We want to sell schools and youth clubs a ready-to-fly drone soccer ball: a radio-controlled quadcopter inside a ball-shaped cage that players fly through hoops and into each other. It's for the 200 mm class, with nothing measuring over 230 mm in any direction, and 200 g ready to fly. A contract manufacturer will build it for us, 20,000 a year. We'd like to pay about $55 ex works so it can retail near $130.

Matches are indoors, in dry sports halls. Clubs already own chargers for 11.1 V packs with an XT30 main plug and a four-way JST XH balance plug, so it has to run on those. Budget 65 W average in play, for five minutes of flight. It should feel lively: thrust of three times its own weight for a few seconds at a time. It takes off from the floor, and pilots must be able to tell front from back across the hall. It pairs with our 2.4 GHz handset, and the motors must cut when the pilot disarms it or the link drops.

It will get hit and dropped constantly. A flat fall from 1 m onto a gym floor should do no damage at all. After 3 m I can live with a broken cage, as long as a coach can replace it with hand tools and everything inside is still good. Changing the battery has to take under a minute without tools, because that happens between sets with kids waiting. We also need to reach the USB port for set-up without taking the ball apart.

The designer's answer:

Two loads shape this ball: its own weight in the air, and the floor. At 200 g it weighs 2 N, so lively flight means about 6 N of thrust. A 3 m fall brings roughly 0.2 × 9.81 × 3 = 6 J to the floor. Flight loads turn out to be small beside that, so the structure is designed for falls and then kept light.

**Fitting four rotors into the ball**

I take a 190 mm ball with a 200 mm ring round its equator. The largest standard propeller that fits decides the rest. With 3 inch propellers (76.2 mm) and 5 mm between tips, each motor must stand 57.4 mm from the centre, and the tips reach 95.5 mm. The inside of the cage is at about 92 mm, so they don't fit. With 2 inch propellers the disc area falls to 64 % of a 2.5 inch propeller's, and the ideal hover power rises by a quarter. I choose 2.5 inch, 63.5 mm over the tips, with motors 52.5 mm from the centre. Neighbouring shafts are then 74.2 mm apart, which leaves 10.7 mm between tips and about 6 mm from tip to lattice.

Each rotor is driven directly by a 1404 outrunner of 4,600 rpm/V. That constant gives 2.1 mN m per ampere, so its 10 A limit is 21 mN m and 6 A lasting is about 12 mN m. I estimate that the propeller takes 3.6 mN m in a hover at 20,800 rpm, and 12 mN m at 38,000 rpm, where four give 7.2 N. Full throttle therefore uses all of the motor's lasting rating. Two small ball bearings carry each motor's shaft, and the lower one takes the 1.8 N of thrust.

Play at 65 W for five minutes takes 5.4 Wh. At 11.1 V that is 0.49 Ah, so I buy a 0.52 Ah pack of 46 g. A larger one would go straight onto a mass that is already tight.

**One rigid body from hub to equator**

The obvious layout is a small drone held inside a separate cage on posts. It needs extra pieces, and it leaves the equator ring unsupported where hits land. I run the four motor arms on to the ring instead, so that they act as its spokes. The cage splits at the equator, and one joint clamps all four arm tips. A vertical split would clamp only two, and clip-together panels would multiply the pieces and the joints that can pop open.

The cross is a 4 mm plate with arms 6.5 mm wide. Thrust hardly loads it: 1.8 N on a 33.5 mm lever over a section modulus of 6.5 × 4² / 6 = 17.3 mm³ is under 4 MPa. A flat fall from 3 m is another matter. I estimate 330 MPa at the arms' roots, still to be tested. That rules out 6061-T6, which yields near 276 MPa; 7075-T6 yields at about 500. At the same moment a 3 mm plate would see 330 × 16/9 = 587 MPa and bend.

Glass-filled nylon is about a ninth as stiff, so a moulded cross would need twice the depth, over 8 mm. That is deeper than the whole 7 mm rim, and no lighter. Carbon laminate is the real rival, since it would save about 14 g. It costs more as plate, though, and holds a tapped M2 thread poorly, and the board stack screws into the cross. The price aim decides for aluminium. I mill pockets into the underside of the pads and outer arms, which takes off about 5 g, then tumble and anodise it.

**A lattice that a simple mould can open**

The cage has a football's pattern of pentagons and hexagons, with struts mostly 3.3 mm wide and 2.5 mm deep and a low rib inside. Polycarbonate is the material, for its toughness. At 20,000 a year two injection moulds are justified, but side slides would add cost, so each half must come off in a straight pull. The ball is no wider than the ring's bore, so the core can rise inside the ring. An upright web at each knee of the lattice keeps the leg out from under the strut above it.

The price of this is that ten legs per half join the ring only through small feet, 8 × 3.7 mm. I estimate 46 MPa at the legs' roots in a flat fall from 1 m. Stress grows with the square root of height, so 3 m gives about 80 MPa, above polycarbonate's yield of about 60. The brief accepts a broken cage at that height, so I keep the feet light.

Four M2 screws go through the lugs and arm tips into nuts trapped in the lower half. Twelve 1.7 mm thread-forming screws close the rim between them, and a tongue and groove takes side load. The lug screws have a dry nylon patch, because liquid thread lock cracks polycarbonate.

The propellers are moulded in PA6. It flows into a 0.5 mm blade edge and bends in a strike. There are two hands, so that their torques cancel, with like hands opposite each other.

**Boards, battery and wires**

Two 31 mm wide boards stand on the 25.5 mm hole square: the speed controller below and the flight controller above. Silicone grommets keep rotor vibration from the inertial sensor. The USB-C socket stands upright, so that its cable comes down through the open top of the cage between the rotors. A white lamp shows the front and a red one the rear. Pointed along an arm, each would be hidden by a motor from dead ahead or behind. They are therefore turned 45° to shine between the arms, and the firmware takes the white lamp's direction as its front. With the leads 13.2 mm from the centre, each lamp's line passes the nearest motor shaft at (52.5 − 13.2) × sin 45° = 27.8 mm. The motor's radius of 9.2 mm and the lamp's of 2.5 mm leave 16 mm free. A notch in the board's edge makes room for each lamp and keeps its leads short.

The pack hangs under the centre on a rubber pad, in a hook-and-loop strap that passes through the cross. The cage's lower pole is an open ring with a bore of about 94 mm. It is both the stand for take-off and the door for a pack 20 mm wide and 60 mm long. The XT30 plug on its free lead is the main switch, so I carry no other. It is joined with both halves in hand, about 40 mm below the blades, then laid under the pack beneath the strap's tail. A tie on the north arm keeps any pull off the solder joints. Three motor wires run along each arm under a tie.

Assembly starts with the motors on the cross, then pad and strap. The speed controller follows, and its motor wires are soldered while the pads lie open. Then come the flight controller, the propellers, the two cage halves and last the pack.

**Against the brief**

- 200 mm class, under 230 mm: met. The ring is 200 mm, 208 mm over the lugs, and the ball stands 173 mm high.
- 200 g: missed, at about 219 g. Cage 63, cross 36, motors 36, propellers 6, pack and plugs 48, bare boards, screws and the rest about 22, wires and electronic parts about 8. A carbon cross would bring it to 219 − 14 = 205 g, at a higher price, and that still misses. The last 5 g have to be worked out; the cage can give them only if its impact tests leave room. Nuts must also replace the threads tapped in the cross, and a sample has to be weighed: is the lighter cross worth its price to you?
- Thrust of three times weight: 7.2 / 2.15 = 3.3 by estimate; to be tested. Full throttle draws about 21 A, and the XT30 bears 15 A lasting and 30 A at peak. The firmware eases the throttle after ten seconds, to about 2.7 times weight.
- 65 W and five minutes: missed, unless the pack is flown almost empty. I expect about 41 W in a hover, but 5.4 of the pack's 5.8 Wh leaves little for an ageing pack. With the customary fifth left in it, a new one lasts 4.3 minutes at 65 W, so five minutes need about 0.61 Ah. That pack would add about 8 g, which has to be weighed against the flight time.
- 11.1 V, XT30 and JST XH: met. The three-cell pack has an XT30 and a four-way XH plug.
- 1 m fall without damage: to be tested, with the legs' roots as the weak spot. Many falls are needed, since 46 MPa can crack polycarbonate by fatigue; if it does, the roots must be thickened.
- 3 m fall with the inside intact: to be tested. The cross has 500 against 330 MPa; the loads on motors, boards and pack have still to be worked out.
- Cage replaced with hand tools: met, but it takes 16 screws.
- Pack change under a minute: no tools needed; time to be tested. The hand is inside the cage when power comes on, so the firmware starts disarmed.
- Floor take-off and USB access: met. The base ring keeps the strap about 50 mm off the floor. The socket's middle is 52.5 − 31.75 − 11.8 = 9 mm from the nearest blade circle, and half a plug's thickness takes about 3 mm. Handset link and motor cut-off: to be tested. Heading lamps across a hall: to be tested. The motors leave 16 mm free beside each lamp's line, but whether its light carries across a hall has to be tried.
- $55: not costed. Parts, moulds and assembly have to be priced. The aluminium cross, slide-free moulds and standard motors serve it.

The lattice has windows up to about 70 mm across, besides the open base. It keeps walls and other balls off the blades, but not fingers. Mesh round each rotor would take thrust and add to a weight that is already missed, so nobody may touch an armed ball. Can your clubs keep to that? If not, the rotors need guards. The manual calls for the sport's usual net between pilots and play. The firmware arms only after the inertial sensor has read upright and still for three seconds, as when the ball stands on its base ring and the floor shuts the way to the pack. The sensor can't see a hand, though, and a ball held steady might pass for a standing one, so the lock has to be proven on held balls too. If one arms, the base needs a floor switch. A hard hit on the lattice may also use up the 6 mm tip gap, so that belongs in the first impact tests.

The model that follows still has the aluminium cross and misses the weight, which waits for your answer. Please don't release it for production until the price is known, the arming lock is proven, the lamps have been seen across a hall and the other open points above are closed.

design.py (build123d, millimetres) builds the pieces and their assembly, and ends with product, the parts list, where each made piece names the folder of its shop programs. Its other words: bodies: what moves as one, the first standing still; joins: how the copies of a body hold; joints: a tree, each at 0 in the pose drawn; flexible: thin and springy; cables: drawn only; order: each copy with the way it comes from, and how far; show: about six seconds of the product at work; in_place: wound, tied or threaded where it sits; yearly: how many are made in a year; spec: the ratings, loads, sizes and flows of such a product; drives: what moves each axis; balances: it walks, flies, swims or balances. Part 1 of 2:

FILE: design.py
import math

from build123d import *


# ---- Cage. Each half is drawn dome up, with its joint face on z = 0.
BALL_R, STRUT_DEPTH, STRUT_EDGE = 95, 2.5, 0.6  # the struts run straight from node to node
STRUT_W, KNEE_W, SPOKE_W, STAY_W = 3.3, 4, 2.3, 2  # struts; those from knee to knee; those toward a pole; the extra ones at the base ring
NODE_R, WIDE_NODE_R, TIGHT_NODE_R = 8, 12, 1.5
SPINE_W, SPOKE_SPINE_W, SPINE_H, KNEE_SPINE = 1.3, 0.6, 0.35, 0.75  # the ribs inside the struts; toward a knee they run this share of the way
SECTOR, FIRST_PENTAGON = 72, 45
PENTAGONS = [FIRST_PENTAGON + k * SECTOR for k in range(5)]
# The nodes of a football's lattice: angle down from the pole, angle round from a pentagon's middle
CROWN, APEX, SHOULDER, KNEE = (20, 0), (43, 0), (58.3, 22.3), (80.3, 11.3)
WEB_TOP, WEB_FOOT = (73.2, 14.8), (85.6, 14.8)  # an upright web at each knee keeps the leg from under the strut above it
ARCH_FOOT, STAY_TOP = (91, 16.4), (57.6, SECTOR / 2)
BASE_FROM, BASE_TO = 30.5, 31.8  # the base ring, in degrees from the lower pole
EQUATOR = (BALL_R - STRUT_EDGE) * math.cos(math.radians(BASE_FROM) + STRUT_EDGE / BALL_R) + STRUT_EDGE
RING_IN, RING_OUT, RIM_H, RIM_EDGE, DRAFT = 95, 100, 3.5, 0.6, 1.5
FOOT_ANGLE, FOOT_W, FOOT_FROM, FOOT_TO, FOOT_RISE = 16.3, 8, 92.6, 96.3, 1.3  # the block on which each leg stands, flush with it toward the arch
LUG_AT, LUG_R, LUG_BLEND, LUG_BOSS_D, LUG_TOP, LUG_SEAT = 98, 6, 6, 7, 6, 4
LUG_HEAD_D, LUG_NUT_AF = 4.1, 4.1
CRUSH_AF, CRUSH_RIB_R, CRUSH_RIB_H = 3.8, 0.4, 1.5  # three crush ribs keep each nut in its trap while its screw is out
RIM_BOSS_AT, RIM_BOSS_D, RIM_BOSS_TOP, RIM_STEP = 99.2, 3.8, 4.3, 22.5
RIM_PILOT_D, RIM_CLEAR_D, RIM_SEAT = 1.4, 1.9, 2.4  # for 1.7 mm thread-forming screws
TONGUE_AT, TONGUE_W, TONGUE_H, TONGUE_PLAY, GROOVE_H = 97.5, 1.6, 1.5, 0.15, 2
TONGUE_GAP, TONGUE_LUG_GAP = 1.8, 4.5  # degrees left free beside a rim boss and beside a lug
ARMS = {"east": 0, "north": 90, "west": 180, "south": 270}
RIM_ANGLES = [a + k * RIM_STEP for a in ARMS.values() for k in (1, 2, 3)]

# ---- Frame. z = 0 is its middle plane, and the equator.
FRAME_T, ARM_W, TIP_D, TIP_PLAY = 4, 6.5, 8.5, 0.15
CENTRE_W, CENTRE_R, MOTOR_AT, PAD_D, FRAME_BLEND = 32, 3, 52.5, 18.5, 3
M2, M2_PITCH, M2_CLEAR, SHAFT_CLEAR = 2, 0.4, 2.2, 5
SLOT_AT, SLOT_W, SLOT_L = 8.5, 2, 17  # for the battery strap; the 6.5 mm outside each slot carry an arm's moment
# Pockets in the underside, where the moment is low
CHANNEL_FROM, CHANNEL_TO, CHANNEL_W, CHANNEL_DEPTH, DISH_D, DISH_DEPTH = 69, 93, 4, 2.6, 16.6, 1
FRAME_TOP = FRAME_T / 2

# ---- Motor, a 1404 outrunner. z = 0 is the underside of its base, +x points outward.
BASE_T, BASE_R, BASE_HUB_D, BASE_LEG_W, MOTOR_HOLES_R = 2, 7.9, 8, 3.4, 6.25
BELL_D, BELL_FOOT, BELL_TOP, BELL_WALL, CAP_T = 18.4, 4, 11, 0.7, 2
STATOR_D, STATOR_H, TEETH, TOOTH_W, SHOE_T, SLOT_OPEN, YOKE_D = 14, 4, 9, 1.2, 0.6, 1, 7.6
COIL_FROM, COIL_TO, COIL_W, COIL_RISE = 4, 6.2, 2.6, 0.5
POLES, AIR_GAP, MAGNET_GAP = 12, 0.2, 0.8
TUBE_D, BEARING_D, BEARING_H, BEARING_ZS = 6.2, 5, 2.5, (1.2, 6.1)  # two MR52ZZ bearings
SHAFT_D, SHAFT_FOOT, NOSE_D, NOSE_H = 2, 0.1, 1.5, 6
SHIM_T, CLIP_T = 0.2, 0.4
CLIP_TOP = BEARING_ZS[0] - SHIM_T

# ---- Propeller. z = 0 is the face that lies on the bell.
HUB_D, HUB_H, HUB_WALL, HUB_FLOOR, HUB_RIB, HUB_BOSS_D, HUB_EDGE = 15.4, 7, 1.3, 2, 1.2, 4, 0.3
PROP_SCREWS_R, PROP_HEAD_D, BLADES = 4.5, 4.1, 3
# Blade sections, at a pitch of about 2 inches: radius; across and up of the leading edge; across and up of the trailing edge; thickness
BLADE = [(5.6, 3, 5.9, -3.6, 1.4, 1.4), (10, 3.8, 6.4, -4.4, 1.7, 1.3), (16, 4.1, 6.5, -5.1, 2.3, 1.15), (22, 3.6, 6.3, -5.1, 3.1, 1.05),
         (26.5, 2.5, 5.9, -4.9, 3.6, 0.95), (29.7, 0.8, 5, -4.9, 3.3, 0.85), (31.3, -2.6, 3.3, -5.3, 2.5, 0.75)]  # 63.5 mm over the tips
BLADE_EDGE = 0.5  # the thinnest edge that the melt fills
# The aerofoil: how far back along the chord; share of the camber; share of the thickness
AEROFOIL, CAMBER = [(0, 0, 0), (0.1, 0.4, 0.65), (0.35, 1, 1), (0.75, 0.65, 0.6), (1, 0, 0)], 0.03
PROP_POSE = {"east": 93, "north": 35, "west": 271, "south": 215}

# ---- Board stack, on the standard 25.5 mm square of M2 holes
STACK_PITCH, BOARD_W, BOARD_R, BOARD_T, GROMMET_HOLE = 25.5, 31, 1, 1.2, 3
GROMMET_D, GROMMET_FOOT, GROMMET_HEAD = 4.5, 1.5, 0.7
SPACER_D, SPACER_H = 4, 3  # wider than the boards' holes, so that it bears on the grommets' flanges
GROMMET_H = GROMMET_FOOT + BOARD_T + GROMMET_HEAD
ESC_Z = FRAME_TOP + GROMMET_FOOT
FC_Z = ESC_Z + GROMMET_H + SPACER_H
STACK_TOP = FC_Z + BOARD_T + GROMMET_HEAD
STACK_HOLES = [(x * STACK_PITCH / 2, y * STACK_PITCH / 2) for x, y in ((1, 1), (-1, 1), (-1, -1), (1, -1))]
TAB_TO = 24  # the speed controller's tab for the battery lead, the shunt, the capacitor and the harness
SUPPLY_PADS, SUPPLY_HOLE = [(-7, 21.3), (-12, 21.3)], 2  # plus and minus
ESC_SOCKET_X, SOCKET_PITCH, SOCKET_RISE, HARNESS_WAYS, HARNESS_D = 9.5, 1, 1.5, 7, 0.6  # JST SH
# The USB-C socket stands upright on the flight controller: its plug comes down through the cage's top, between the rotors
USB_Y, USB_LEGS, USB_LEG_D, USB_PEG_X, USB_PEG_D, USB_PEG_SLOT = -11.8, (4.8, 4.3), 0.7, 3.75, 0.66, (1, 0.58)
PHASE_PAD_AT, PHASE_PITCH = 13.8, 4
LED_D, LED_L, LED_BACK, LED_Z, LED_PITCH, LED_HOLES_AT, LED_PLAY, LEAD_D, LEAD_HOLE = 5, 7.6, 2.5, 8.4, 2.54, 13.2, 0.3, 0.5, 0.8

# ---- Battery, plug and wiring
PACK_W, PACK_L, PACK_H, GRIP_T, GRIP_W, GRIP_L, GRIP_R = 20, 60, 19, 4, 14, 30, 2
PACK_TOP = -FRAME_TOP - GRIP_T
PACK_FOOT = PACK_TOP - PACK_H
STRAP_W, STRAP_T = 15, 0.8
TIE_AT, TIE_W, TIE_T, TIE_HEAD, TIE_HEAD_H, WIRE_D = 31, 1.8, 0.7, 3.4, 2.2, 0.9
BUNDLE_W, BUNDLE_TOP = 3 * WIRE_D + 0.6, FRAME_TOP + WIRE_D + 0.1
# The battery lead is a free pigtail. A tie holds it to the flank of the north arm, so that no pull reaches the board.
SUPPLY_TIE_AT, LEAD_WIRE_D, LEAD_BEND = 33, 2.8, 9  # 16 AWG in silicone
LEAD_X = -(ARM_W + LEAD_WIRE_D) / 2
# Its plug is worked with both halves in hand, inside the base ring; for flight it is laid under the pack, and the strap's tail is closed over it.
PLUG_W, PLUG_T, PLUG_L, PLUG_BACK, PLUG_NOSE, PLUG_PITCH = 10.2, 5.2, 10, 4, 5, 5  # XT30U
SLEEVE_D, SLEEVE_L = 3.6, 7  # heat-shrink over each solder cup and its joint
PLUG_Y, PLUG_Z = -9, PACK_FOOT - STRAP_T - PLUG_T / 2
# The pack is charged through its balance lead, whose plug lies on its flank, inside the strap.
BALANCE_W, BALANCE_T, BALANCE_L, BALANCE_PITCH, BALANCE_WAYS, BALANCE_WIRE_D = 12.3, 4.1, 7.5, 2.5, 4, 1  # JST XH
BALANCE_X, BALANCE_Z = -(PACK_W + BALANCE_T) / 2, PACK_TOP - PACK_H / 2

ON_Z = (Align.CENTER, Align.CENTER, Align.MIN)
UNDER_Z = (Align.CENTER, Align.CENTER, Align.MAX)


def polar(r, angle, z=0):
    return Vector(r * math.cos(math.radians(angle)), r * math.sin(math.radians(angle)), z)


def spots(r, angles, z=0):
    """Places on a circle, each with its x axis pointing outward."""
    return [Location(polar(r, a, z), a) for a in angles]


def ray(down, around):
    """The direction that lies so far down from the pole, and so far round."""
    return polar(math.sin(math.radians(down)), around, math.cos(math.radians(down)))


def left(node):
    return node[0], -node[1]


def beyond(node):
    """The like node of the next pentagon."""
    return node[0], SECTOR - node[1]


def window(*sides, bow=None):
    """A cone from the ball's centre that opens one window. Each side, anticlockwise in turn: its first node, the width of its strut and the radius of
    its first corner. The last side may bow through a further node."""
    nodes = [ray(*node) for node, _, _ in sides]
    middle = sum(nodes, Vector()).normalized()
    plane = Plane(middle * BALL_R, z_dir=middle)
    walls = [a.cross(b).normalized() - (a + b).normalized() * (w / 2 / BALL_R) for a, b, (_, w, _) in zip(nodes, nodes[1:] + nodes[:1], sides)]

    def flat(way):
        return tuple(plane.to_local_coords(way * (BALL_R / way.dot(middle))))[:2]

    corners = [flat(a.cross(b)) for a, b in zip(walls[-1:] + walls[:-1], walls)]
    with BuildSketch(plane) as outline:
        with BuildLine():
            Polyline(*corners, close=not bow)
            if bow:
                ThreePointArc(corners[-1], flat(ray(*bow)), corners[0])
        make_face()
        for corner, (_, _, radius) in zip(corners, sides):
            if radius:
                fillet(outline.vertices().sort_by_distance(corner)[0], radius)
    edge = outline.sketch.face().outer_wire()
    return Solid.make_loft([edge.scale(f, about=(0, 0, 0)) for f in (0.8, 1.05)], ruled=True)


def windows(upper):
    """The windows round the pentagon on +x."""
    under = (180 - KNEE[0], SECTOR / 2 - KNEE[1])
    pentagon = window((APEX, STRUT_W, NODE_R), (left(SHOULDER), STRUT_W, NODE_R), (left(KNEE), KNEE_W, NODE_R), (KNEE, STRUT_W, NODE_R), (SHOULDER, STRUT_W, NODE_R))
    arch = window((left(KNEE), STRUT_W, WIDE_NODE_R), (left(ARCH_FOOT), 0, 0), (ARCH_FOOT, STRUT_W, 0), (KNEE, KNEE_W, WIDE_NODE_R))
    hexagons = [window((SHOULDER, STRUT_W, NODE_R), (WEB_TOP, 0, NODE_R), (WEB_FOOT, STRUT_W, TIGHT_NODE_R), (under, 0, 0), (beyond(under), STRUT_W, 0),
                       (beyond(WEB_FOOT), 0, TIGHT_NODE_R), (beyond(WEB_TOP), STRUT_W, NODE_R), (beyond(SHOULDER), STRUT_W, NODE_R))]
    if upper:
        hexagons.append(window((CROWN, SPOKE_W, NODE_R), (APEX, STRUT_W, WIDE_NODE_R), (SHOULDER, STRUT_W, NODE_R),
                               (beyond(SHOULDER), STRUT_W, NODE_R), (beyond(APEX), SPOKE_W, WIDE_NODE_R), (beyond(CROWN), STRUT_W, NODE_R)))
        polar_windows = [window(*[((CROWN[0], k * SECTOR), STRUT_W, NODE_R) for k in range(5)])]
    else:
        bay = window(((BASE_TO, 0), SPOKE_W, TIGHT_NODE_R), (APEX, STRUT_W, WIDE_NODE_R), (SHOULDER, STRUT_W, NODE_R), (STAY_TOP, STAY_W, TIGHT_NODE_R),
                     ((BASE_TO, SECTOR / 2), 0, TIGHT_NODE_R), bow=(BASE_TO, SECTOR / 4))
        polar_windows = [bay, bay.mirror(Plane.XZ)]
    return [pentagon, arch, *polar_windows, *hexagons, *[w.rotate(Axis.Z, -SECTOR) for w in hexagons]]


def lattice_fifth(upper):
    """One fifth of a dome, from the rim's top to the open pole."""
    top = CROWN[0] / 2 if upper else BASE_FROM
    with BuildPart() as fifth:
        with BuildSketch(Plane.XZ.rotated((0, 0, -SECTOR / 2))):
            Circle(BALL_R)
            Circle(BALL_R - STRUT_DEPTH, mode=Mode.SUBTRACT)
            Polygon(polar(RIM_H / math.cos(math.radians(top)), 90 - top), (2 * BALL_R, RIM_H), polar(2 * BALL_R, 90 - top), align=None, mode=Mode.INTERSECT)
        revolve(axis=Axis.Z, revolution_arc=SECTOR)
        add(windows(upper), mode=Mode.SUBTRACT)
        skin = fifth.faces().filter_by(GeomType.SPHERE).edges()
        fillet([e for e in skin if abs(math.degrees(math.atan2(e.center().Y, e.center().X))) < SECTOR / 2 - 0.01 and e.center().Z > RIM_H + 0.01], STRUT_EDGE)
    return fifth.part


def spine(start, end, width=SPINE_W, share=1):
    """A low rib along the inside of the strut between two nodes."""
    a, b, skin = ray(*start), ray(*end), BALL_R - STRUT_DEPTH
    with BuildPart() as rib:
        with BuildSketch(Plane((0, 0, 0), x_dir=a, z_dir=b - a * a.dot(b))):
            Polygon((skin - SPINE_H, 0), (skin + SPINE_H / 2, -0.75 * width), (skin + SPINE_H / 2, 0.75 * width), align=None)
        revolve(axis=Axis((0, 0, 0), a.cross(b)), revolution_arc=share * a.get_angle(b))
    return rib.part


def spines(upper):
    """The net of ribs inside a dome. They meet in a Y at each node, on a flat knot."""
    nodes = [APEX, SHOULDER, left(SHOULDER)]
    ribs = [spine(SHOULDER, beyond(SHOULDER)), spine(APEX, SHOULDER), spine(APEX, left(SHOULDER)),
            spine(SHOULDER, KNEE, share=KNEE_SPINE), spine(left(SHOULDER), left(KNEE), share=KNEE_SPINE)]
    if upper:
        nodes.append(CROWN)
        ribs += [spine(CROWN, beyond(CROWN)), spine(CROWN, APEX, SPOKE_SPINE_W)]
    with BuildPart() as knots:
        with Locations(*[Plane(ray(*node) * (BALL_R - STRUT_DEPTH + SPINE_H / 2), z_dir=-ray(*node)).location for node in nodes]):
            Cone(SPINE_W, SPINE_W / 6, 1.6 * SPINE_H, align=ON_Z)
    with BuildPart() as net:
        add([piece.rotate(Axis.Z, a, transform=True) for piece in (*knots.solids(), *ribs) for a in PENTAGONS])
    return net.part


def arm_outline(play=0):
    """An arm along +x, with the round tip that lies in a lug."""
    with BuildSketch() as arm:
        Rectangle(LUG_AT, ARM_W + 2 * play, align=(Align.MIN, Align.CENTER))
        with Locations((LUG_AT, 0)):
            Circle(TIP_D / 2 + play)
    return arm.sketch


def tongue_outline(play=0):
    """The arcs of the tongue that runs round the joint, between lugs and rim bosses."""
    with BuildSketch() as arcs:
        for k in range(16):
            start = k * RIM_STEP + (TONGUE_GAP if k % 4 else TONGUE_LUG_GAP)
            end = (k + 1) * RIM_STEP - (TONGUE_GAP if (k + 1) % 4 else TONGUE_LUG_GAP)
            SlotArc(Edge.make_circle(TONGUE_AT, start_angle=start, end_angle=end), TONGUE_W + 2 * play)
    return arcs.sketch


def rim(upper):
    """Half of the equator ring, with lugs, bosses and the feet of the ten legs."""
    lean = math.tan(math.radians(DRAFT))
    with BuildPart() as ring:
        with BuildSketch() as plan:
            Circle(RING_OUT)
            with Locations(*spots(LUG_AT, ARMS.values())):
                Circle(LUG_R)
            fillet([v for v in plan.vertices() if abs(Vector(v).length - RING_OUT) < 0.01], LUG_BLEND)
        extrude(amount=RIM_H, taper=DRAFT)
        fillet(ring.faces().sort_by(Axis.Z)[-1].edges(), RIM_EDGE)
        Cone(RING_IN + RIM_H * lean, RING_IN, RIM_H, align=ON_Z, mode=Mode.SUBTRACT)
        with BuildSketch(Plane.XY.offset(RIM_H), mode=Mode.PRIVATE) as feet:
            with Locations(*spots((FOOT_FROM + FOOT_TO) / 2, [a + side * FOOT_ANGLE for a in PENTAGONS for side in (1, -1)])):
                RectangleRounded(FOOT_TO - FOOT_FROM, FOOT_W, 0.8)
        extrude(feet.sketch, amount=FOOT_RISE, taper=3 * DRAFT)
        extrude(feet.sketch, amount=-RIM_H, taper=DRAFT)
        with Locations(*spots(LUG_AT, ARMS.values(), RIM_H)):
            Cone(LUG_BOSS_D / 2, LUG_BOSS_D / 2 - (LUG_TOP - RIM_H) * lean, LUG_TOP - RIM_H, align=ON_Z)
        fillet(ring.edges().group_by(Axis.Z)[-1], RIM_EDGE)
        boss_h = RIM_BOSS_TOP if upper else RIM_SEAT
        with Locations(*spots(RIM_BOSS_AT, RIM_ANGLES)):
            Cone(RIM_BOSS_D / 2, RIM_BOSS_D / 2 - boss_h * lean, boss_h, align=ON_Z)
            hole = RIM_PILOT_D if upper else RIM_CLEAR_D
            Cone(hole / 2 + 0.04, hole / 2, RIM_BOSS_TOP, align=ON_Z, mode=Mode.SUBTRACT)
        with BuildSketch():  # pockets for the arm tips
            with Locations(*[Rot(0, 0, a) for a in ARMS.values()]):
                add(arm_outline(TIP_PLAY))
        extrude(amount=FRAME_TOP, mode=Mode.SUBTRACT)
        with Locations(*spots(LUG_AT, ARMS.values())):
            Cylinder(M2_CLEAR / 2, LUG_TOP, align=ON_Z, mode=Mode.SUBTRACT)
        with BuildSketch(Plane.XY.offset(LUG_SEAT)):  # room for the lug screw's head above, a trap for its nut below
            with Locations(*spots(LUG_AT, ARMS.values())):
                Circle(LUG_HEAD_D / 2) if upper else RegularPolygon(LUG_NUT_AF / 2, 6, major_radius=False)
        extrude(amount=LUG_TOP - LUG_SEAT, mode=Mode.SUBTRACT)
        if upper:
            extrude(tongue_outline(TONGUE_PLAY), amount=GROOVE_H, dir=(0, 0, 1), mode=Mode.SUBTRACT)
        else:
            extrude(tongue_outline(), amount=TONGUE_H, dir=(0, 0, -1), taper=4 * DRAFT)  # it leads itself into the groove
            with Locations(*spots(LUG_AT, ARMS.values(), LUG_SEAT)), PolarLocations(CRUSH_AF / 2 + CRUSH_RIB_R, 3, start_angle=30):
                Cone(CRUSH_RIB_R, CRUSH_RIB_R - 0.02, CRUSH_RIB_H, align=ON_Z)
                with Locations((0, 0, CRUSH_RIB_H)):  # its nose leads the nut in
                    Cone(CRUSH_RIB_R - 0.02, CRUSH_RIB_R / 4, CRUSH_RIB_R, align=ON_Z)
            with Locations(*spots(RIM_BOSS_AT, RIM_ANGLES, RIM_SEAT)):  # the rim screws' heads end the bosses
                Cylinder(RIM_BOSS_D / 2 + 0.1, RIM_H, align=ON_Z, mode=Mode.SUBTRACT)
    return ring.part


def cage_half(upper):
    fifth = lattice_fifth(upper)
    with BuildPart() as half:
        add([rim(upper), *[fifth.rotate(Axis.Z, a, transform=True) for a in PENTAGONS]])
        add(spines(upper))
    return half.part


def make_upper_cage():
    return cage_half(upper=True)


def make_lower_cage():
    return cage_half(upper=False)


def frame_outline():
    with BuildSketch() as cross:
        RectangleRounded(CENTRE_W, CENTRE_W, CENTRE_R)
        with Locations(*[Rot(0, 0, a) for a in ARMS.values()]):
            add(arm_outline())
        with Locations(*spots(MOTOR_AT, ARMS.values())):
            Circle(PAD_D / 2)
        flanks = [v for v in cross.vertices() if abs(min(abs(v.X), abs(v.Y)) - ARM_W / 2) < 0.01]
        fillet([v for v in flanks if Vector(v).length < MOTOR_AT + PAD_D], FRAME_BLEND)
        fillet([v for v in cross.vertices() if abs(min(abs(v.X), abs(v.Y)) - ARM_W / 2) < 0.01 and Vector(v).length > LUG_AT - TIP_D], 1.5)
    return cross.sketch


def motor_holes():
    return [tuple(polar(MOTOR_AT, a) + polar(MOTOR_HOLES_R, a + b))[:2] for a in ARMS.values() for b in (0, 120, 240)]


def make_frame():
    with BuildPart() as frame:
        extrude(frame_outline(), amount=FRAME_TOP, both=True)
        with Locations(*motor_holes(), *spots(LUG_AT, ARMS.values())):
            Hole(M2_CLEAR / 2)
        with Locations(*STACK_HOLES):  # tapped
            Hole(M2 / 2)
        with Locations(*spots(MOTOR_AT, ARMS.values())):
            Hole(SHAFT_CLEAR / 2)
        with BuildSketch():  # the strap's slots
            with Locations((SLOT_AT, 0), (-SLOT_AT, 0)):
                SlotOverall(SLOT_L, SLOT_W, rotation=90)
        extrude(amount=FRAME_TOP, both=True, mode=Mode.SUBTRACT)
        with BuildSketch(Plane.XY.offset(FRAME_TOP)):  # the strap lies flush under the boards
            RectangleRounded(2 * SLOT_AT + SLOT_W, SLOT_L, SLOT_W / 2)
        extrude(amount=-STRAP_T, mode=Mode.SUBTRACT)
        with BuildSketch(Plane.XY.offset(-FRAME_TOP)):
            with Locations(*spots((CHANNEL_FROM + CHANNEL_TO) / 2, ARMS.values())):
                SlotOverall(CHANNEL_TO - CHANNEL_FROM, CHANNEL_W)
        extrude(amount=CHANNEL_DEPTH, mode=Mode.SUBTRACT)
        with Locations(*spots(MOTOR_AT, ARMS.values(), -FRAME_TOP)):
            Cylinder(DISH_D / 2, DISH_DEPTH, align=ON_Z, mode=Mode.SUBTRACT)
    return frame.part


def blade_line(row, hand, side):
    """Points from the leading to the trailing edge of one section: on its back (side 1), its face (-1) or its camber line (0)."""
    r, lead_y, lead_z, trail_y, trail_z, thick = row
    lead, trail = Vector(r, hand * lead_y, lead_z), Vector(r, hand * trail_y, trail_z)
    return [lead + (trail - lead) * back + (0, 0, CAMBER * (trail - lead).length * arch + side * (BLADE_EDGE + (thick - BLADE_EDGE) * full) / 2)
            for back, arch, full in AEROFOIL]


def blade_section(row, hand):
    back, face = blade_line(row, hand, 1), blade_line(row, hand, -1)[::-1]
    lead, *_, trail = blade_line(row, hand, 0)
    with BuildLine() as section:
        Spline(*back)
        Line(back[-1], face[0])
        Spline(*face)
        ThreePointArc(face[-1], lead + (lead - trail).normalized() * BLADE_EDGE / 3, back[0])
    return section.wire()


def propeller(hand):
    """Three blades on a ribbed hub; hand 1 turns anticlockwise seen from above, -1 clockwise."""
    blade = Solid.make_loft([blade_section(row, hand) for row in BLADE])
    with BuildPart() as prop:
        Cone(HUB_D / 2, HUB_D / 2 - 0.08, HUB_H, align=ON_Z, rotation=(0, 0, 60))
        fillet(prop.edges().sort_by(Axis.Z)[-1], HUB_EDGE)
        with PolarLocations(0, BLADES):
            add(blade)
        with BuildSketch(Plane.XY.offset(HUB_H)) as cells:
            Circle(HUB_D / 2 - HUB_WALL)
            Circle(HUB_BOSS_D / 2, mode=Mode.SUBTRACT)
            for angle in (30, 90, 150):
                Rectangle(HUB_D, HUB_RIB, rotation=angle, mode=Mode.SUBTRACT)
            with Locations((PROP_SCREWS_R, 0), (-PROP_SCREWS_R, 0)):
                Circle(PROP_HEAD_D / 2 + HUB_RIB, mode=Mode.SUBTRACT)
        extrude([f.fillet_2d(0.3, f.vertices()) for f in cells.sketch.faces() if abs(f.center().Y) > HUB_D / 5], amount=HUB_FLOOR - HUB_H, taper=1, mode=Mode.SUBTRACT)
        with Locations((PROP_SCREWS_R, 0, HUB_FLOOR), (-PROP_SCREWS_R, 0, HUB_FLOOR)):
            Cone(PROP_HEAD_D / 2, PROP_HEAD_D / 2 + 0.06, HUB_H - HUB_FLOOR, align=ON_Z, mode=Mode.SUBTRACT)
            Cylinder(M2_CLEAR / 2, HUB_FLOOR, align=UNDER_Z, mode=Mode.SUBTRACT)
        Cone(NOSE_D / 2 + 0.05, NOSE_D / 2, HUB_H, align=ON_Z, mode=Mode.SUBTRACT)  # the bore's taper leads the shaft in and centres the hub
    return prop.part


def make_anticlockwise_propeller():
    return propeller(1)


def make_clockwise_propeller():
    return propeller(-1)


# ---- The motor is bought whole; these are its parts.
def make_motor_base():
    with BuildPart() as base:
        with BuildSketch() as foot:
            Circle(BASE_R)
            Polygon((0, 0), polar(3 * BASE_R, 105), (3 * BASE_R, 3 * BASE_R), (3 * BASE_R, -3 * BASE_R), polar(3 * BASE_R, -105), align=None, mode=Mode.SUBTRACT)
            Circle(BASE_HUB_D / 2)
            with Locations((MOTOR_HOLES_R / 2, 0)):
                SlotCenterToCenter(MOTOR_HOLES_R, BASE_LEG_W)
            fillet([v for v in foot.vertices() if abs(Vector(v).length - BASE_HUB_D / 2) < 0.01], 1.5)
            fillet([v for v in foot.vertices() if abs(Vector(v).length - BASE_R) < 0.01 and abs(v.Y) > 1], 1)
        extrude(amount=BASE_T)
        Cylinder(TUBE_D / 2, BEARING_ZS[1] + BEARING_H, align=ON_Z)
        Hole(BEARING_D / 2 - 0.4)
        Cylinder(BEARING_D / 2, BEARING_ZS[0] + BEARING_H, align=ON_Z, mode=Mode.SUBTRACT)
        with Locations((0, 0, BEARING_ZS[1])):
            Cylinder(BEARING_D / 2, BEARING_H, align=ON_Z, mode=Mode.SUBTRACT)
        with PolarLocations(MOTOR_HOLES_R, 3):
            Hole(1)
    return base.part


def make_motor_stator():
    with BuildPart() as stack:
        with BuildSketch(Plane.XY.offset(BELL_FOOT)):
            Circle(STATOR_D / 2)
            Circle(STATOR_D / 2 - SHOE_T, mode=Mode.SUBTRACT)
            with PolarLocations(STATOR_D / 2, TEETH, start_angle=180 / TEETH):
                Rectangle(4 * SHOE_T, SLOT_OPEN, mode=Mode.SUBTRACT)
            with PolarLocations(0, TEETH):
                Rectangle(STATOR_D / 2 - SHOE_T / 2, TOOTH_W, align=(Align.MIN, Align.CENTER))
            Circle(YOKE_D / 2)
            Circle(TUBE_D / 2, mode=Mode.SUBTRACT)
        extrude(amount=STATOR_H)
    return stack.part


def make_motor_winding():
    """Nine coils, and the ring of wires that links them under the stack."""
    with BuildPart() as winding:
        with BuildSketch(*[Plane(polar(COIL_FROM, k * 360 / TEETH, BELL_FOOT + STATOR_H / 2), (0, 0, 1), polar(1, k * 360 / TEETH)) for k in range(TEETH)]):
            RectangleRounded(STATOR_H + 2 * COIL_RISE, COIL_W, COIL_RISE + 0.2)
            Rectangle(STATOR_H, TOOTH_W, mode=Mode.SUBTRACT)
        extrude(amount=COIL_TO - COIL_FROM)
        with BuildSketch(Plane.XY.offset(BELL_FOOT - COIL_RISE / 2)):
            Circle(COIL_FROM + 1.2)
            Circle(COIL_FROM + 0.4, mode=Mode.SUBTRACT)
        extrude(amount=-COIL_RISE)
    return winding.part


def make_motor_bearing():
    with BuildPart() as bearing:
        Cylinder(BEARING_D / 2, BEARING_H, align=ON_Z)
        Hole(SHAFT_D / 2)
        with BuildSketch(Plane.XY, Plane.XY.offset(BEARING_H)):  # the shields lie back between the rings
            Circle(BEARING_D / 2 - 0.4)
            Circle(SHAFT_D / 2 + 0.4, mode=Mode.SUBTRACT)
        extrude(amount=0.15, both=True, mode=Mode.SUBTRACT)
    return bearing.part


def make_motor_bell():
    with BuildPart() as bell:
        with Locations((0, 0, BELL_FOOT)):
            Cylinder(BELL_D / 2, BELL_TOP - BELL_FOOT, align=ON_Z)
            chamfer(bell.edges().sort_by(Axis.Z)[-1], 0.3)
            Cylinder(BELL_D / 2 - BELL_WALL, BELL_TOP - CAP_T - BELL_FOOT, align=ON_Z, mode=Mode.SUBTRACT)
        with Locations((0, 0, BEARING_ZS[1] + BEARING_H)):
            Cylinder(SHAFT_D / 2 + 0.4, CAP_T, align=ON_Z)
        Hole(SHAFT_D / 2)
        with Locations((PROP_SCREWS_R, 0), (-PROP_SCREWS_R, 0)):
            Hole(1)
        with Locations(*spots(PROP_SCREWS_R, (60, 120, 240, 300))):  # cooling holes
            Hole(1.6)
    return bell.part


def make_motor_magnets():
    """Twelve magnets in the comb that spaces them."""
    with BuildPart() as magnets:
        with BuildSketch(Plane.XY.offset(BELL_FOOT)):
            Circle(BELL_D / 2 - BELL_WALL)
            Circle(STATOR_D / 2 + AIR_GAP, mode=Mode.SUBTRACT)
        extrude(amount=BELL_TOP - CAP_T - BELL_FOOT)
        with BuildSketch(Plane.XY.offset(BELL_FOOT)):
            with PolarLocations(STATOR_D / 2, POLES, start_angle=180 / POLES):
                Rectangle(4, MAGNET_GAP)
        extrude(amount=STATOR_H + COIL_RISE, mode=Mode.SUBTRACT)
    return magnets.part


def make_motor_shaft():
    with BuildPart() as shaft:
        with Locations((0, 0, SHAFT_FOOT)):
            Cylinder(SHAFT_D / 2, BELL_TOP - SHAFT_FOOT, align=ON_Z)
        with Locations((0, 0, BELL_TOP)):
            Cylinder(NOSE_D / 2, NOSE_H, align=ON_Z)
        chamfer(shaft.edges().sort_by(Axis.Z)[-1], 0.3)
        with BuildSketch(Plane.XY.offset(CLIP_TOP)):  # groove for a DIN 6799 clip
            Circle(SHAFT_D)
            Circle(NOSE_D / 2, mode=Mode.SUBTRACT)
        extrude(amount=-CLIP_T, mode=Mode.SUBTRACT)
    return shaft.part


def make_motor_shim():
    with BuildPart() as shim:
        with BuildSketch(Plane.XY.offset(CLIP_TOP)):
            Circle(SHAFT_D / 2 + 0.4)
            Circle(SHAFT_D / 2 + 0.02, mode=Mode.SUBTRACT)
        extrude(amount=SHIM_T)
    return shim.part


def make_motor_clip():
    with BuildPart() as clip:
        with BuildSketch(Plane.XY.offset(CLIP_TOP)):
            Circle(1.9)
            Circle(NOSE_D / 2, mode=Mode.SUBTRACT)
            Polygon((0, 0.5), (0, -0.5), (2, -1), (2, 1), align=None, mode=Mode.SUBTRACT)
        extrude(amount=-CLIP_T)
    return clip.part


# ---- Boards, bare; z = 0 is the underside.
# The middle of each lamp's pair of holes, red and white, with x the way it shines: between two arms, clear of the motors and the cage's legs
LAMPS = [Location(polar(LED_HOLES_AT, a), a - 45) for a in (0, 180)]


def make_speed_controller():
    with BuildPart() as board:
        with BuildSketch():
            with Locations((0, (TAB_TO - BOARD_W / 2) / 2)):
                RectangleRounded(BOARD_W, TAB_TO + BOARD_W / 2, BOARD_R)
        extrude(amount=BOARD_T)
        with Locations(*STACK_HOLES):
            Hole(GROMMET_HOLE / 2)
        with Locations(*SUPPLY_PADS):
            Hole(SUPPLY_HOLE / 2)
    return board.part


def make_flight_controller():
    with BuildPart() as board:
        with BuildSketch():
            RectangleRounded(BOARD_W, BOARD_W, BOARD_R)
            with Locations(*LAMPS), Locations((LED_BACK - LED_PLAY, 0)):  # a notch for each lamp keeps its leads short
                RectangleRounded(2 * LED_L, LED_D + 2 * LED_PLAY, BOARD_R, align=(Align.MIN, Align.CENTER), mode=Mode.SUBTRACT)
        extrude(amount=BOARD_T)
        with Locations(*STACK_HOLES):
            Hole(GROMMET_HOLE / 2)
        with Locations(*LAMPS), GridLocations(0, LED_PITCH, 1, 2):
            Hole(LEAD_HOLE / 2)
        with BuildSketch():
            with Locations((0, USB_Y)), GridLocations(*USB_LEGS, 2, 2):
                Circle(USB_LEG_D / 2)
            with Locations((-USB_PEG_X, USB_Y)):
                Circle(USB_PEG_D / 2)
            with Locations((USB_PEG_X, USB_Y)):
                SlotOverall(*USB_PEG_SLOT)
        extrude(amount=BOARD_T, mode=Mode.SUBTRACT)
    return board.part


# ---- Bought parts
def make_grommet():
    with BuildPart() as grommet:
        Cylinder(GROMMET_D / 2, GROMMET_H, align=ON_Z)
        fillet(grommet.edges().filter_by(GeomType.CIRCLE), 0.3)
        with BuildSketch(Plane.XY.offset(GROMMET_FOOT)):
            Circle(GROMMET_D)
            Circle(GROMMET_HOLE / 2, mode=Mode.SUBTRACT)
        extrude(amount=BOARD_T, mode=Mode.SUBTRACT)
        Hole(1)
    return grommet.part


def make_spacer():
    with BuildPart() as spacer:
        Cylinder(SPACER_D / 2, SPACER_H, align=ON_Z)
        Hole(1.05)
    return spacer.part


def bent_leads(pitch, *way):
    """Two leads that leave a part along -x and are bent through these points."""
    with BuildPart() as leads:
        for y in (pitch / 2, -pitch / 2):
            with BuildLine():
                FilletPolyline((1, y, 0), *[Vector(point) + (0, y) for point in way], radius=0.6)
            with BuildSketch(Plane.YZ.offset(1)):
                with Locations((y, 0)):
                    Circle(LEAD_D / 2)
            sweep()
    return leads.part


def make_lamp():
    """A rimless 5 mm LED that lies along +x."""
    with BuildPart() as lamp:
        with BuildSketch():
            SlotOverall(2 * LED_L, LED_D)
            Rectangle(LED_L, LED_D, align=Align.MIN, mode=Mode.INTERSECT)
        revolve(axis=Axis.X)
        add(bent_leads(LED_PITCH, (-LED_BACK, 0, 0), (-LED_BACK, 0, FC_Z + BOARD_T + 0.4 - LED_Z)))
    return lamp.part


def make_battery():
    with BuildPart() as pack:
        Box(PACK_W, PACK_L, PACK_H, align=UNDER_Z)
        fillet(pack.edges(), 1.5)
    return pack.part


def make_battery_pad():
    with BuildPart() as pad:
        with BuildSketch():
            RectangleRounded(GRIP_W, GRIP_L, GRIP_R)
        extrude(amount=GRIP_T)
    return pad.part


def plug_outline(inset=0):
    """The keyed section of an XT30 plug: one side is round, the other square."""
    with BuildSketch() as section:
        Rectangle(PLUG_T - 2 * inset, PLUG_W - 2 * inset)
        fillet(section.vertices().group_by(Axis.Y)[0], PLUG_T / 2 - inset - 0.05)
    return section.sketch


def make_supply_plug():
    """The half with the pins and the shroud; it opens toward +z."""
    with BuildPart() as plug:
        extrude(plug_outline(), amount=-PLUG_L)
        extrude(plug_outline(0.6), amount=-PLUG_NOSE, mode=Mode.SUBTRACT)
        with Locations((0, 0, -PLUG_NOSE)), GridLocations(0, PLUG_PITCH, 1, 2):
            Cylinder(1, PLUG_NOSE - 1, align=ON_Z)
        with Locations((0, 0, -PLUG_L)), GridLocations(0, PLUG_PITCH, 1, 2):
            Cylinder(SLEEVE_D / 2, SLEEVE_L, align=UNDER_Z)
    return plug.part


def make_battery_plug():
    with BuildPart() as plug:
        extrude(plug_outline(), amount=PLUG_BACK)
        extrude(plug_outline(0.65), amount=-PLUG_NOSE)
        with GridLocations(0, PLUG_PITCH, 1, 2):
            Cylinder(1, PLUG_NOSE, align=UNDER_Z, mode=Mode.SUBTRACT)
        with Locations((0, 0, PLUG_BACK)), GridLocations(0, PLUG_PITCH, 1, 2):
            Cylinder(SLEEVE_D / 2, SLEEVE_L, align=ON_Z)
    return plug.part


def make_balance_plug():
    """Its wires enter from -y, and its contacts open toward +y."""
    with BuildPart() as plug:
        Box(BALANCE_T, BALANCE_L, BALANCE_W)
        with BuildSketch(Plane.XZ.offset(-BALANCE_L / 2)):
            with GridLocations(0, BALANCE_PITCH, 1, BALANCE_WAYS):
                Rectangle(1, 1)
        extrude(amount=BALANCE_L / 2, mode=Mode.SUBTRACT)
    return plug.part


def band(inside, thick, width, plane):
    """A closed band that lies round this outline."""
    with BuildPart() as loop:
        with BuildSketch(plane):
            add(offset(inside, thick, mode=Mode.PRIVATE))
            add(inside, mode=Mode.SUBTRACT)
        extrude(amount=width / 2, both=True)
    return loop.part


def both_sides(*corners):
    """An outline from its right half, given from the foot up."""
    return Polygon(*corners, *[(-x, y) for x, y in reversed(corners)], align=None, mode=Mode.PRIVATE)


def make_strap():
    """Through the frame's slots, and round the pack with its balance plug. Its tail hooks on to both flanks, and passes under the supply plug between them."""
    side, slot, bulge = PACK_W / 2, SLOT_AT - SLOT_W / 2, BALANCE_X - BALANCE_T / 2
    flanks = [(side, PACK_FOOT), (side, PACK_TOP), (slot, -FRAME_TOP), (slot, FRAME_TOP - STRAP_T), (-slot, FRAME_TOP - STRAP_T), (-slot, -FRAME_TOP), (-side, PACK_TOP),
              (bulge, BALANCE_Z + BALANCE_W / 2), (bulge, BALANCE_Z - BALANCE_W / 2), (-side, PACK_FOOT)]
    with BuildSketch() as pack:
        Polygon(*flanks, align=None)
    with BuildSketch() as pack_and_plug:
        Polygon(*flanks, (-PLUG_W / 2, PACK_FOOT - PLUG_T), (PLUG_W / 2, PACK_FOOT - PLUG_T), align=None)
        offset(amount=STRAP_T)
    loop, tail = band(pack.sketch, STRAP_T, STRAP_W, Plane.XZ), band(pack_and_plug.sketch, STRAP_T, STRAP_W, Plane.XZ)
    with BuildPart() as strap:
        add(tail)
        split(bisect_by=Plane.XY.offset(PACK_TOP - 1), keep=Keep.BOTTOM)
        add(loop)
    return strap.part


def make_cable_tie():
    loop = band(both_sides((ARM_W / 2, -FRAME_TOP), (ARM_W / 2, FRAME_TOP), (BUNDLE_W / 2, BUNDLE_TOP)), TIE_T, TIE_W, Plane.YZ)
    with BuildPart() as tie:
        add(loop)
        with Locations((0, ARM_W / 2 + TIE_T + TIE_HEAD_H / 2)):
            Box(TIE_HEAD, TIE_HEAD_H, TIE_HEAD)
    return tie.part


def make_supply_tie():
    """Round the north arm, the motor's wires on it, and the two battery leads that lie one above the other on its flank."""
    with BuildSketch() as bundle:
        with Locations((LEAD_X, 0)):
            SlotOverall(2 * LEAD_WIRE_D, LEAD_WIRE_D, rotation=90)
        Polygon((LEAD_X, -LEAD_WIRE_D), (ARM_W / 2, -FRAME_TOP), (ARM_W / 2, FRAME_TOP), (BUNDLE_W / 2, BUNDLE_TOP), (LEAD_X, LEAD_WIRE_D), align=None)
    loop = band(bundle.sketch, TIE_T, TIE_W, Plane.XZ)
    with BuildPart() as tie:
        add(loop)
        with Locations((ARM_W / 2 + TIE_T + TIE_HEAD_H / 2, 0)):
            Box(TIE_HEAD_H, TIE_HEAD, TIE_HEAD)
    return tie.part


def cap_screw(length):
    """ISO 4762 M2."""
    with BuildPart() as screw:
        Cylinder(1.9, 2, align=ON_Z)
        Cylinder(1, length, align=UNDER_Z)
        chamfer([screw.edges().sort_by(Axis.Z)[k] for k in (0, -1)], 0.2)
        with BuildSketch(Plane.XY.offset(2)):
            RegularPolygon(0.75, 6, major_radius=False)
        extrude(amount=-1.1, mode=Mode.SUBTRACT)
    return screw.part


def make_nut():
    """ISO 4032 M2."""
    with BuildPart() as hexagon:
        with BuildSketch():
            RegularPolygon(2, 6, major_radius=False)
            Circle(1, mode=Mode.SUBTRACT)
        extrude(amount=1.6)
    return hexagon.part


def make_rim_screw():
    with BuildPart() as screw:
        Cylinder(1.6, 1.4, align=ON_Z)
        fillet(screw.edges().sort_by(Axis.Z)[-1], 0.55)
        Cylinder(0.85, 6, align=UNDER_Z)
        chamfer(screw.edges().sort_by(Axis.Z)[0], 0.2)
        with Locations((0, 0, 1.4)):
            Box(1.8, 0.45, 1.6, mode=Mode.SUBTRACT)
            Box(0.45, 1.8, 1.6, mode=Mode.SUBTRACT)
    return screw.part

MID, FLIP = Pos(0, 0, EQUATOR), Rot(180, 0, 0)
MOTORS = [MID * place for place in spots(MOTOR_AT, ARMS.values(), FRAME_TOP)]
ROTORS = [MID * Location(polar(MOTOR_AT, a, FRAME_TOP), PROP_POSE[name]) for name, a in ARMS.items()]
LUGS = [MID * place for place in spots(LUG_AT, ARMS.values())]
POSTS = [MID * Pos(x, y) for x, y in STACK_HOLES]
PLUG_PLACE = MID * Location(Plane((0, PLUG_Y, PLUG_Z), x_dir=(0, 0, -1), z_dir=(0, -1, 0)))

if __name__ == "__main__":
    base, stator, winding, bearing = make_motor_base(), make_motor_stator(), make_motor_winding(), make_motor_bearing()
    bell, magnets, shaft, shim, clip = make_motor_bell(), make_motor_magnets(), make_motor_shaft(), make_motor_shim(), make_motor_clip()
    clockwise, anticlockwise = make_clockwise_propeller(), make_anticlockwise_propeller()
    grommet, spacer, lamp, tie, rim_screw = make_grommet(), make_spacer(), make_lamp(), make_cable_tie(), make_rim_screw()
    screw_4, screw_5, screw_10, screw_16, nut = cap_screw(4), cap_screw(5), cap_screw(10), cap_screw(16), make_nut()
    assembly = Compound(children=[
        MID * make_frame(),  # Frame-1
        MID * Rot(0, 0, 90) * make_upper_cage(),  # Upper cage-1
        MID * FLIP * make_lower_cage(),  # Lower cage-1
        *[place * base for place in MOTORS],  # Motor base
        *[place * stator for place in MOTORS],  # Motor stator
        *[place * winding for place in MOTORS],  # Motor winding
        *[place * Pos(0, 0, z) * bearing for place in MOTORS for z in BEARING_ZS],  # Motor bearing
        *[place * bell for place in ROTORS],  # Motor bell
        *[place * magnets for place in ROTORS],  # Motor magnets
        *[place * shaft for place in ROTORS],  # Motor shaft
        *[place * shim for place in ROTORS],  # Motor shim
        *[place * clip for place in ROTORS],  # Motor clip
        *[MID * Pos(x, y, DISH_DEPTH - FRAME_TOP) * FLIP * screw_5 for x, y in motor_holes()],  # Motor screw, thread lock
        *[place * Pos(0, 0, BELL_TOP) * clockwise for place in ROTORS[0::2]],  # Clockwise propeller
        *[place * Pos(0, 0, BELL_TOP) * anticlockwise for place in ROTORS[1::2]],  # Anticlockwise propeller
        *[place * Pos(x, 0, BELL_TOP + HUB_FLOOR) * screw_4 for place in ROTORS for x in (PROP_SCREWS_R, -PROP_SCREWS_R)],  # Propeller screw, nylon patch
        MID * Pos(0, 0, ESC_Z) * make_speed_controller(),  # Speed controller-1
        MID * Pos(0, 0, FC_Z) * make_flight_controller(),  # Flight controller-1
        *[place * Pos(0, 0, z - GROMMET_FOOT) * grommet for z in (ESC_Z, FC_Z) for place in POSTS],  # Grommet
        *[place * Pos(0, 0, FRAME_TOP + GROMMET_H) * spacer for place in POSTS],  # Spacer
        *[place * Pos(0, 0, -FRAME_TOP) * FLIP * screw_16 for place in POSTS],  # Stack screw, thread lock
        *[place * Pos(0, 0, STACK_TOP) * nut for place in POSTS],  # Stack nut, thread lock
        MID * LAMPS[0] * Pos(LED_BACK, 0, LED_Z) * lamp,  # Red lamp-1
        MID * LAMPS[1] * Pos(LED_BACK, 0, LED_Z) * lamp,  # White lamp-1
        *[MID * place * tie for place in spots(TIE_AT, [ARMS[name] for name in ("east", "west", "south")])],  # Cable tie
        MID * Pos(0, SUPPLY_TIE_AT) * make_supply_tie(),  # Supply tie-1
        MID * Pos(0, 0, PACK_TOP) * make_battery_pad(),  # Battery pad-1
        MID * Pos(0, 0, PACK_TOP) * make_battery(),  # Battery-1
        PLUG_PLACE * make_supply_plug(),  # Supply plug-1
        PLUG_PLACE * make_battery_plug(),  # Battery plug-1
        MID * Pos(BALANCE_X, 0, BALANCE_Z) * make_balance_plug(),  # Balance plug-1
        MID * make_strap(),  # Battery strap-1
        *[place * Pos(0, 0, LUG_SEAT) * screw_10 for place in LUGS],  # Lug screw, nylon patch
        *[place * Pos(0, 0, -LUG_SEAT) * FLIP * nut for place in LUGS],  # Lug nut
        *[MID * place * FLIP * rim_screw for place in spots(RIM_BOSS_AT, RIM_ANGLES, -RIM_SEAT)],  # Rim screw
    ])


# ---- What the product is
def copies(name, count, first=1):
    return [f"{name}-{k}" for k in range(first, first + count)]


def at(x, y, z, arm=0):
    """A point of the frame, turned to one of the arms."""
    return list(Vector(x, y, z + EQUATOR).rotate(Axis.Z, arm))


def cable(d, finish, *points):
    return {"d": d, "finish": finish, "through": [["frame", point, list(way)] for point, way in points]}


def phase_wire(arm, k):
    """From the winding, over the motor's skirt, along the arm under the tie, and up to its pad."""
    inward, y, flat = polar(-1, arm), k * (WIRE_D + 0.1), FRAME_TOP + WIRE_D / 2 + 0.05
    lifted, pad = FRAME_TOP + BASE_T + WIRE_D / 2 + 0.3, ESC_Z + BOARD_T + WIRE_D / 2
    descent = [(SUPPLY_TIE_AT - 1, y, flat), (TAB_TO, y, pad)] if arm == ARMS["north"] else [(TIE_AT - 7, y, flat), (BOARD_W / 2, k * PHASE_PITCH, pad)]
    way = [(MOTOR_AT - COIL_TO + 1, y, lifted), (MOTOR_AT - BELL_D / 2, y, lifted), (TIE_AT + 4, y, flat), *descent, (PHASE_PAD_AT, k * PHASE_PITCH, pad)]
    return cable(WIRE_D, "black rubber", *[(at(*p, arm), inward) for p in way])


def supply_lead(pad, pole, finish):
    """From under the speed controller's tab to the tie, down past the pack's end, and back under the pack to the plug. Pole 1 is plus, and lies on top at the tie."""
    x, z, radius = pole * PLUG_PITCH / 2, pole * LEAD_WIRE_D / 2, LEAD_BEND + (pole + 1) * LEAD_WIRE_D / 2
    start = Vector(*pad, ESC_Z - LEAD_WIRE_D / 2)
    away = Vector(1.5 * (LEAD_X - start.X), SUPPLY_TIE_AT - start.Y, 4 * (z - start.Z)).normalized()
    return cable(LEAD_WIRE_D, finish, (at(*start), away), (at(LEAD_X, SUPPLY_TIE_AT, z), NORTH), (at(LEAD_X, SUPPLY_TIE_AT + radius, z - radius), DOWN),
                 (at(x, PACK_L / 2 - 2, PLUG_Z), SOUTH), (at(x, PLUG_Y + PLUG_L + SLEEVE_L, PLUG_Z), SOUTH))


def pack_lead(pole, finish):
    """From the pack's end, in a free loop, to its half of the plug."""
    x, end = pole * PLUG_PITCH / 2, -PACK_L / 2
    return cable(LEAD_WIRE_D, finish, (at(x, end, PLUG_Z + 2 * LEAD_BEND), SOUTH), (at(x, end - LEAD_BEND, PLUG_Z + LEAD_BEND), DOWN), (at(x, end, PLUG_Z), NORTH),
                 (at(x, PLUG_Y - PLUG_BACK - SLEEVE_L, PLUG_Z), NORTH))


def balance_wire(k, finish):
    """One of the cells' four taps, from the pack's end round its corner to the balance plug."""
    z, end, radius = BALANCE_Z + ((BALANCE_WAYS - 1) / 2 - k) * BALANCE_PITCH, -PACK_L / 2, 3.3 * BALANCE_WIRE_D
    return cable(BALANCE_WIRE_D, finish, (at(BALANCE_X + 2 * radius, end, z), SOUTH), (at(BALANCE_X + radius, end - radius, z), WEST), (at(BALANCE_X, end, z), NORTH),
                 (at(BALANCE_X, -BALANCE_L / 2, z), NORTH))


def harness_wire(k, finish):
    """One of the ways, in a flat loop from the socket on the speed controller to that under the flight controller."""
    x, low, high = ((HARNESS_WAYS - 1) / 2 - k) * SOCKET_PITCH, ESC_Z + BOARD_T + SOCKET_RISE, FC_Z - SOCKET_RISE
    return cable(HARNESS_D, finish, (at(ESC_SOCKET_X + x, TAB_TO - 1, low), NORTH), (at(ESC_SOCKET_X + x, TAB_TO + 1, low), NORTH),
                 (at(ESC_SOCKET_X / 2, TAB_TO + 1 + ESC_SOCKET_X / 2 + x, (low + high) / 2), WEST), (at(-x, TAB_TO + 1, high), SOUTH), (at(-x, BOARD_W / 2 - 1, high), SOUTH))


MOTOR = "brushless outrunner motor 1404, 4600 rpm/V, 11.1 V 10 A, 9 teeth and 12 poles, sensorless"
M2_THREAD = {"male": False, "d": M2, "pitch": M2_PITCH}
FIXED_PARTS = [[f"Motor base-{k}", f"Motor stator-{k}", f"Motor winding-{k}", *copies("Motor bearing", 2, 2 * k - 1)] for k in range(1, 5)]
TURNING_PARTS = [[f"Motor {part}-{k}" for part in ("bell", "magnets", "shaft", "shim", "clip")] for k in range(1, 5)]
PROPELLERS = ["Clockwise propeller-1", "Anticlockwise propeller-1", "Clockwise propeller-2", "Anticlockwise propeller-2"]
UP, DOWN, WEST, NORTH, SOUTH = [0, 0, 1], [0, 0, -1], [-1, 0, 0], [0, 1, 0], [0, -1, 0]

product = {
    "name": "Drone soccer ball: caged quadcopter, 200 mm",
    "yearly": 20000,
    "pieces": {
        # a flat fall from 3 m puts about 330 MPa into the arms' roots, and they yield at 500
        "Frame": {"folder": "frame", "material": "aluminium 7075-T6", "finish": "#232325 anodised",
                  "threads": [{**M2_THREAD, "from": [x, y, -FRAME_TOP], "to": [x, y, FRAME_TOP]} for x, y in STACK_HOLES]},
        "Upper cage": {"folder": "upper_cage", "material": "PC", "finish": "#ee2a1c plastic"},
        "Lower cage": {"folder": "lower_cage", "material": "PC", "finish": "#ee2a1c plastic"},
        "Clockwise propeller": {"folder": "clockwise_propeller", "material": "PA6", "finish": "#969296 plastic"},
        "Anticlockwise propeller": {"folder": "anticlockwise_propeller", "material": "PA6", "finish": "#969296 plastic"},
        "Speed controller": {"folder": "speed_controller", "material": "FR4", "finish": "black plastic"},
        "Flight controller": {"folder": "flight_controller", "material": "FR4", "finish": "black plastic"},
        "Battery pad": {"folder": "battery_pad", "material": "rubber CR", "finish": "black rubber"},
        "Motor base": {"bought": MOTOR, "material": "aluminium", "finish": "aluminium", "grams": 0.9,
                       "threads": [{**M2_THREAD, "from": list(polar(MOTOR_HOLES_R, a)), "to": list(polar(MOTOR_HOLES_R, a, BASE_T))} for a in (0, 120, 240)]},
        "Motor stator": {"bought": MOTOR, "material": "electrical steel", "finish": "blackened steel", "grams": 1.7},
        "Motor winding": {"bought": MOTOR, "material": "copper", "finish": "copper", "grams": 1.3},
        "Motor bearing": {"bought": MOTOR, "material": "bearing steel", "finish": "steel", "grams": 0.2},
        "Motor bell": {"bought": MOTOR, "material": "steel", "finish": "aluminium", "grams": 2.6,
                       "threads": [{**M2_THREAD, "from": [x, 0, BELL_TOP], "to": [x, 0, BELL_TOP - CAP_T]} for x in (PROP_SCREWS_R, -PROP_SCREWS_R)]},
        "Motor magnets": {"bought": MOTOR, "material": "neodymium", "finish": "nickel", "grams": 1.8},
        "Motor shaft": {"bought": MOTOR, "material": "hardened steel", "finish": "steel", "grams": 0.3},
        "Motor shim": {"bought": MOTOR, "material": "brass", "finish": "brass", "grams": 0.005},
        "Motor clip": {"bought": MOTOR, "material": "spring steel", "finish": "blackened steel", "grams": 0.02},
        # Liquid thread lock cracks polycarbonate, and propellers are changed often, so the screws of lugs and propellers have a dry nylon patch
        "Motor screw, thread lock": {"bought": "ISO4762 M2x5", "finish": "blackened steel"},
        "Propeller screw, nylon patch": {"bought": "ISO4762 M2x4", "finish": "blackened steel"},
        "Stack screw, thread lock": {"bought": "ISO4762 M2x16", "finish": "zinc steel"},
        "Stack nut, thread lock": {"bought": "ISO4032 M2"},
        "Lug screw, nylon patch": {"bought": "ISO4762 M2x10", "finish": "blackened steel"},
        "Lug nut": {"bought": "ISO4032 M2", "finish": "blackened steel"},
        "Rim screw": {"bought": "thread-forming pan head screw for plastics 1.7 x 6, blunt tip, cross recess", "material": "steel", "finish": "blackened steel", "grams": 0.15,
                      "threads": [{"male": True, "d": 1.7, "pitch": -0.6, "from": [0, 0, 0], "to": [0, 0, -6]}]},
        # The grommets are drawn slack; each nut is turned half a turn further onto them and locked
        "Grommet": {"bought": "silicone damping grommet M2, for a 3 mm hole", "material": "silicone", "finish": "#8e8c8e rubber", "grams": 0.04},
        "Spacer": {"bought": "aluminium spacer M2, 4 x 3", "material": "aluminium", "finish": "aluminium", "grams": 0.03},
        "Red lamp": {"bought": "red LED lamp, 5 mm rimless, 2 V 20 mA", "material": "epoxy", "finish": "#8c1414 plastic", "grams": 0.3},
        "White lamp": {"bought": "white LED lamp, 5 mm rimless, 3 V 20 mA", "material": "epoxy", "finish": "clear", "grams": 0.3},
        "Cable tie": {"bought": "cable tie 1.8 x 60", "material": "PA6", "finish": "black plastic", "flexible": True, "grams": 0.08},
        "Supply tie": {"bought": "cable tie 1.8 x 100", "material": "PA6", "finish": "black plastic", "flexible": True, "grams": 0.12},
        # A flight pack is bare cells: the flight controller watches its voltage and current, and a balance charger its cells
        "Battery": {"bought": "lithium polymer battery 3S 11.1 V 0.52 Ah 80C", "material": "lithium polymer", "finish": "dark grey plastic", "grams": 46},
        "Balance plug": {"bought": "JST XHP-4 plug, 3 A", "material": "PA6", "finish": "white plastic", "grams": 0.4},
        "Battery plug": {"bought": "XT30U-F plug, 15 A, 30 A peak", "material": "PA6", "finish": "black plastic", "grams": 0.9},
        "Supply plug": {"bought": "XT30U-M plug, 15 A, 30 A peak", "material": "PA6", "finish": "black plastic", "grams": 0.9},
        "Battery strap": {"bought": "hook-and-loop strap 15 x 160, rubber-faced", "material": "fabric", "finish": "black fabric", "grams": 1.5},
    },
    "bodies": {"frame": ["Frame-1"], **{f"{name} rotor": [*TURNING_PARTS[k], PROPELLERS[k], *copies("Propeller screw, nylon patch", 2, 2 * k + 1)] for k, name in enumerate(ARMS)}},
    "joins": [["Red lamp-1", "Flight controller-1", "solder"], ["White lamp-1", "Flight controller-1", "solder"],
              ["Battery pad-1", "Frame-1", "glue"], ["Battery strap-1", "Battery-1", "tie"], ["Battery strap-1", "Frame-1", "tie"],
              ["Battery plug-1", "Supply plug-1", "press"],
              ["Battery strap-1", "Supply plug-1", "tie"], ["Battery strap-1", "Balance plug-1", "tie"],
              *[[name, "Frame-1", "tie"] for name in (*copies("Cable tie", 3), "Supply tie-1")],
              *[[name, "Lower cage-1", "press"] for name in copies("Lug nut", 4)]],
    "joints": [{"name": f"{name} rotor", "type": "hinge", "on": "frame", "moves": f"{name} rotor", "at": at(MOTOR_AT, 0, FRAME_TOP + BELL_FOOT, a), "axis": UP} for name, a in ARMS.items()],
    # 2.1 mN m an ampere: 6 A lasting, 10 A at most; the propeller takes 12 mN m at 38,000 rpm, and 3.6 mN m in a hover at 20,800 rpm
    "drives": [{"joint": f"{name} rotor", "by": [f"Motor stator-{k}", f"Motor bell-{k}"], "rated": 0.012, "peak": 0.021, "speed": 38000 * 6} for k, name in enumerate(ARMS, 1)],
    "balances": True,
    # Rails. Battery: 11.1 V through the XT30 plug and 16 AWG leads to the speed controller; 3.7 A in a hover, 15 A at 34,000 rpm and 5.8 N of thrust, 21 A at 38,000 rpm and 7.2 N.
    #   A 0.5 milliohm shunt and an INA180 on the speed controller report it to the flight controller, which eases the throttle to keep within the plug's ratings:
    #   30 A at any time, and 15 A after ten seconds. So one motor may take its 10 A, but not all four at once; a channel whose rotor is blocked switches off.
    #   3.3 V 0.1 A on the speed controller (TLV76733) for its four processors; 3.3 V 0.5 A on the flight controller (TPS62172), fed by the harness.
    # Each motor: three thin-wall 24 AWG wires to its own three half bridges (CSD17577, DRV8300, EFM8), 10 A at most; no brake, and its back EMF stands for an encoder.
    #   They are soldered to the board, since plugs of the board's size bear 2 A; any order will do, as each channel's direction is set at the first test.
    # Harness: battery, ground, the current signal and the four throttle lines. The inertial sensor, the receiver, its antenna and the lamps' switch are on the flight controller.
    # The harness ends in two keyed JST SH plugs, which lie inside their sockets and are left off
    # Start: disarmed; the handset's switch arms it only after three seconds upright and still. The white lamp's direction is the front.
    # Stop: the handset's disarm switch, or a lost link, ends the throttle pulses and the bridges open; the plug, 40 mm below the blades, is the main switch.
    "cables": [*[phase_wire(a, k) for a in ARMS.values() for k in (-1, 0, 1)],
               supply_lead(SUPPLY_PADS[0], 1, "red rubber"), supply_lead(SUPPLY_PADS[1], -1, "black rubber"), pack_lead(1, "red rubber"), pack_lead(-1, "black rubber"),
               *[balance_wire(k, "black rubber" if k else "red rubber") for k in range(BALANCE_WAYS)],
               *[harness_wire(k, "black rubber" if k else "red rubber") for k in range(HARNESS_WAYS)]],
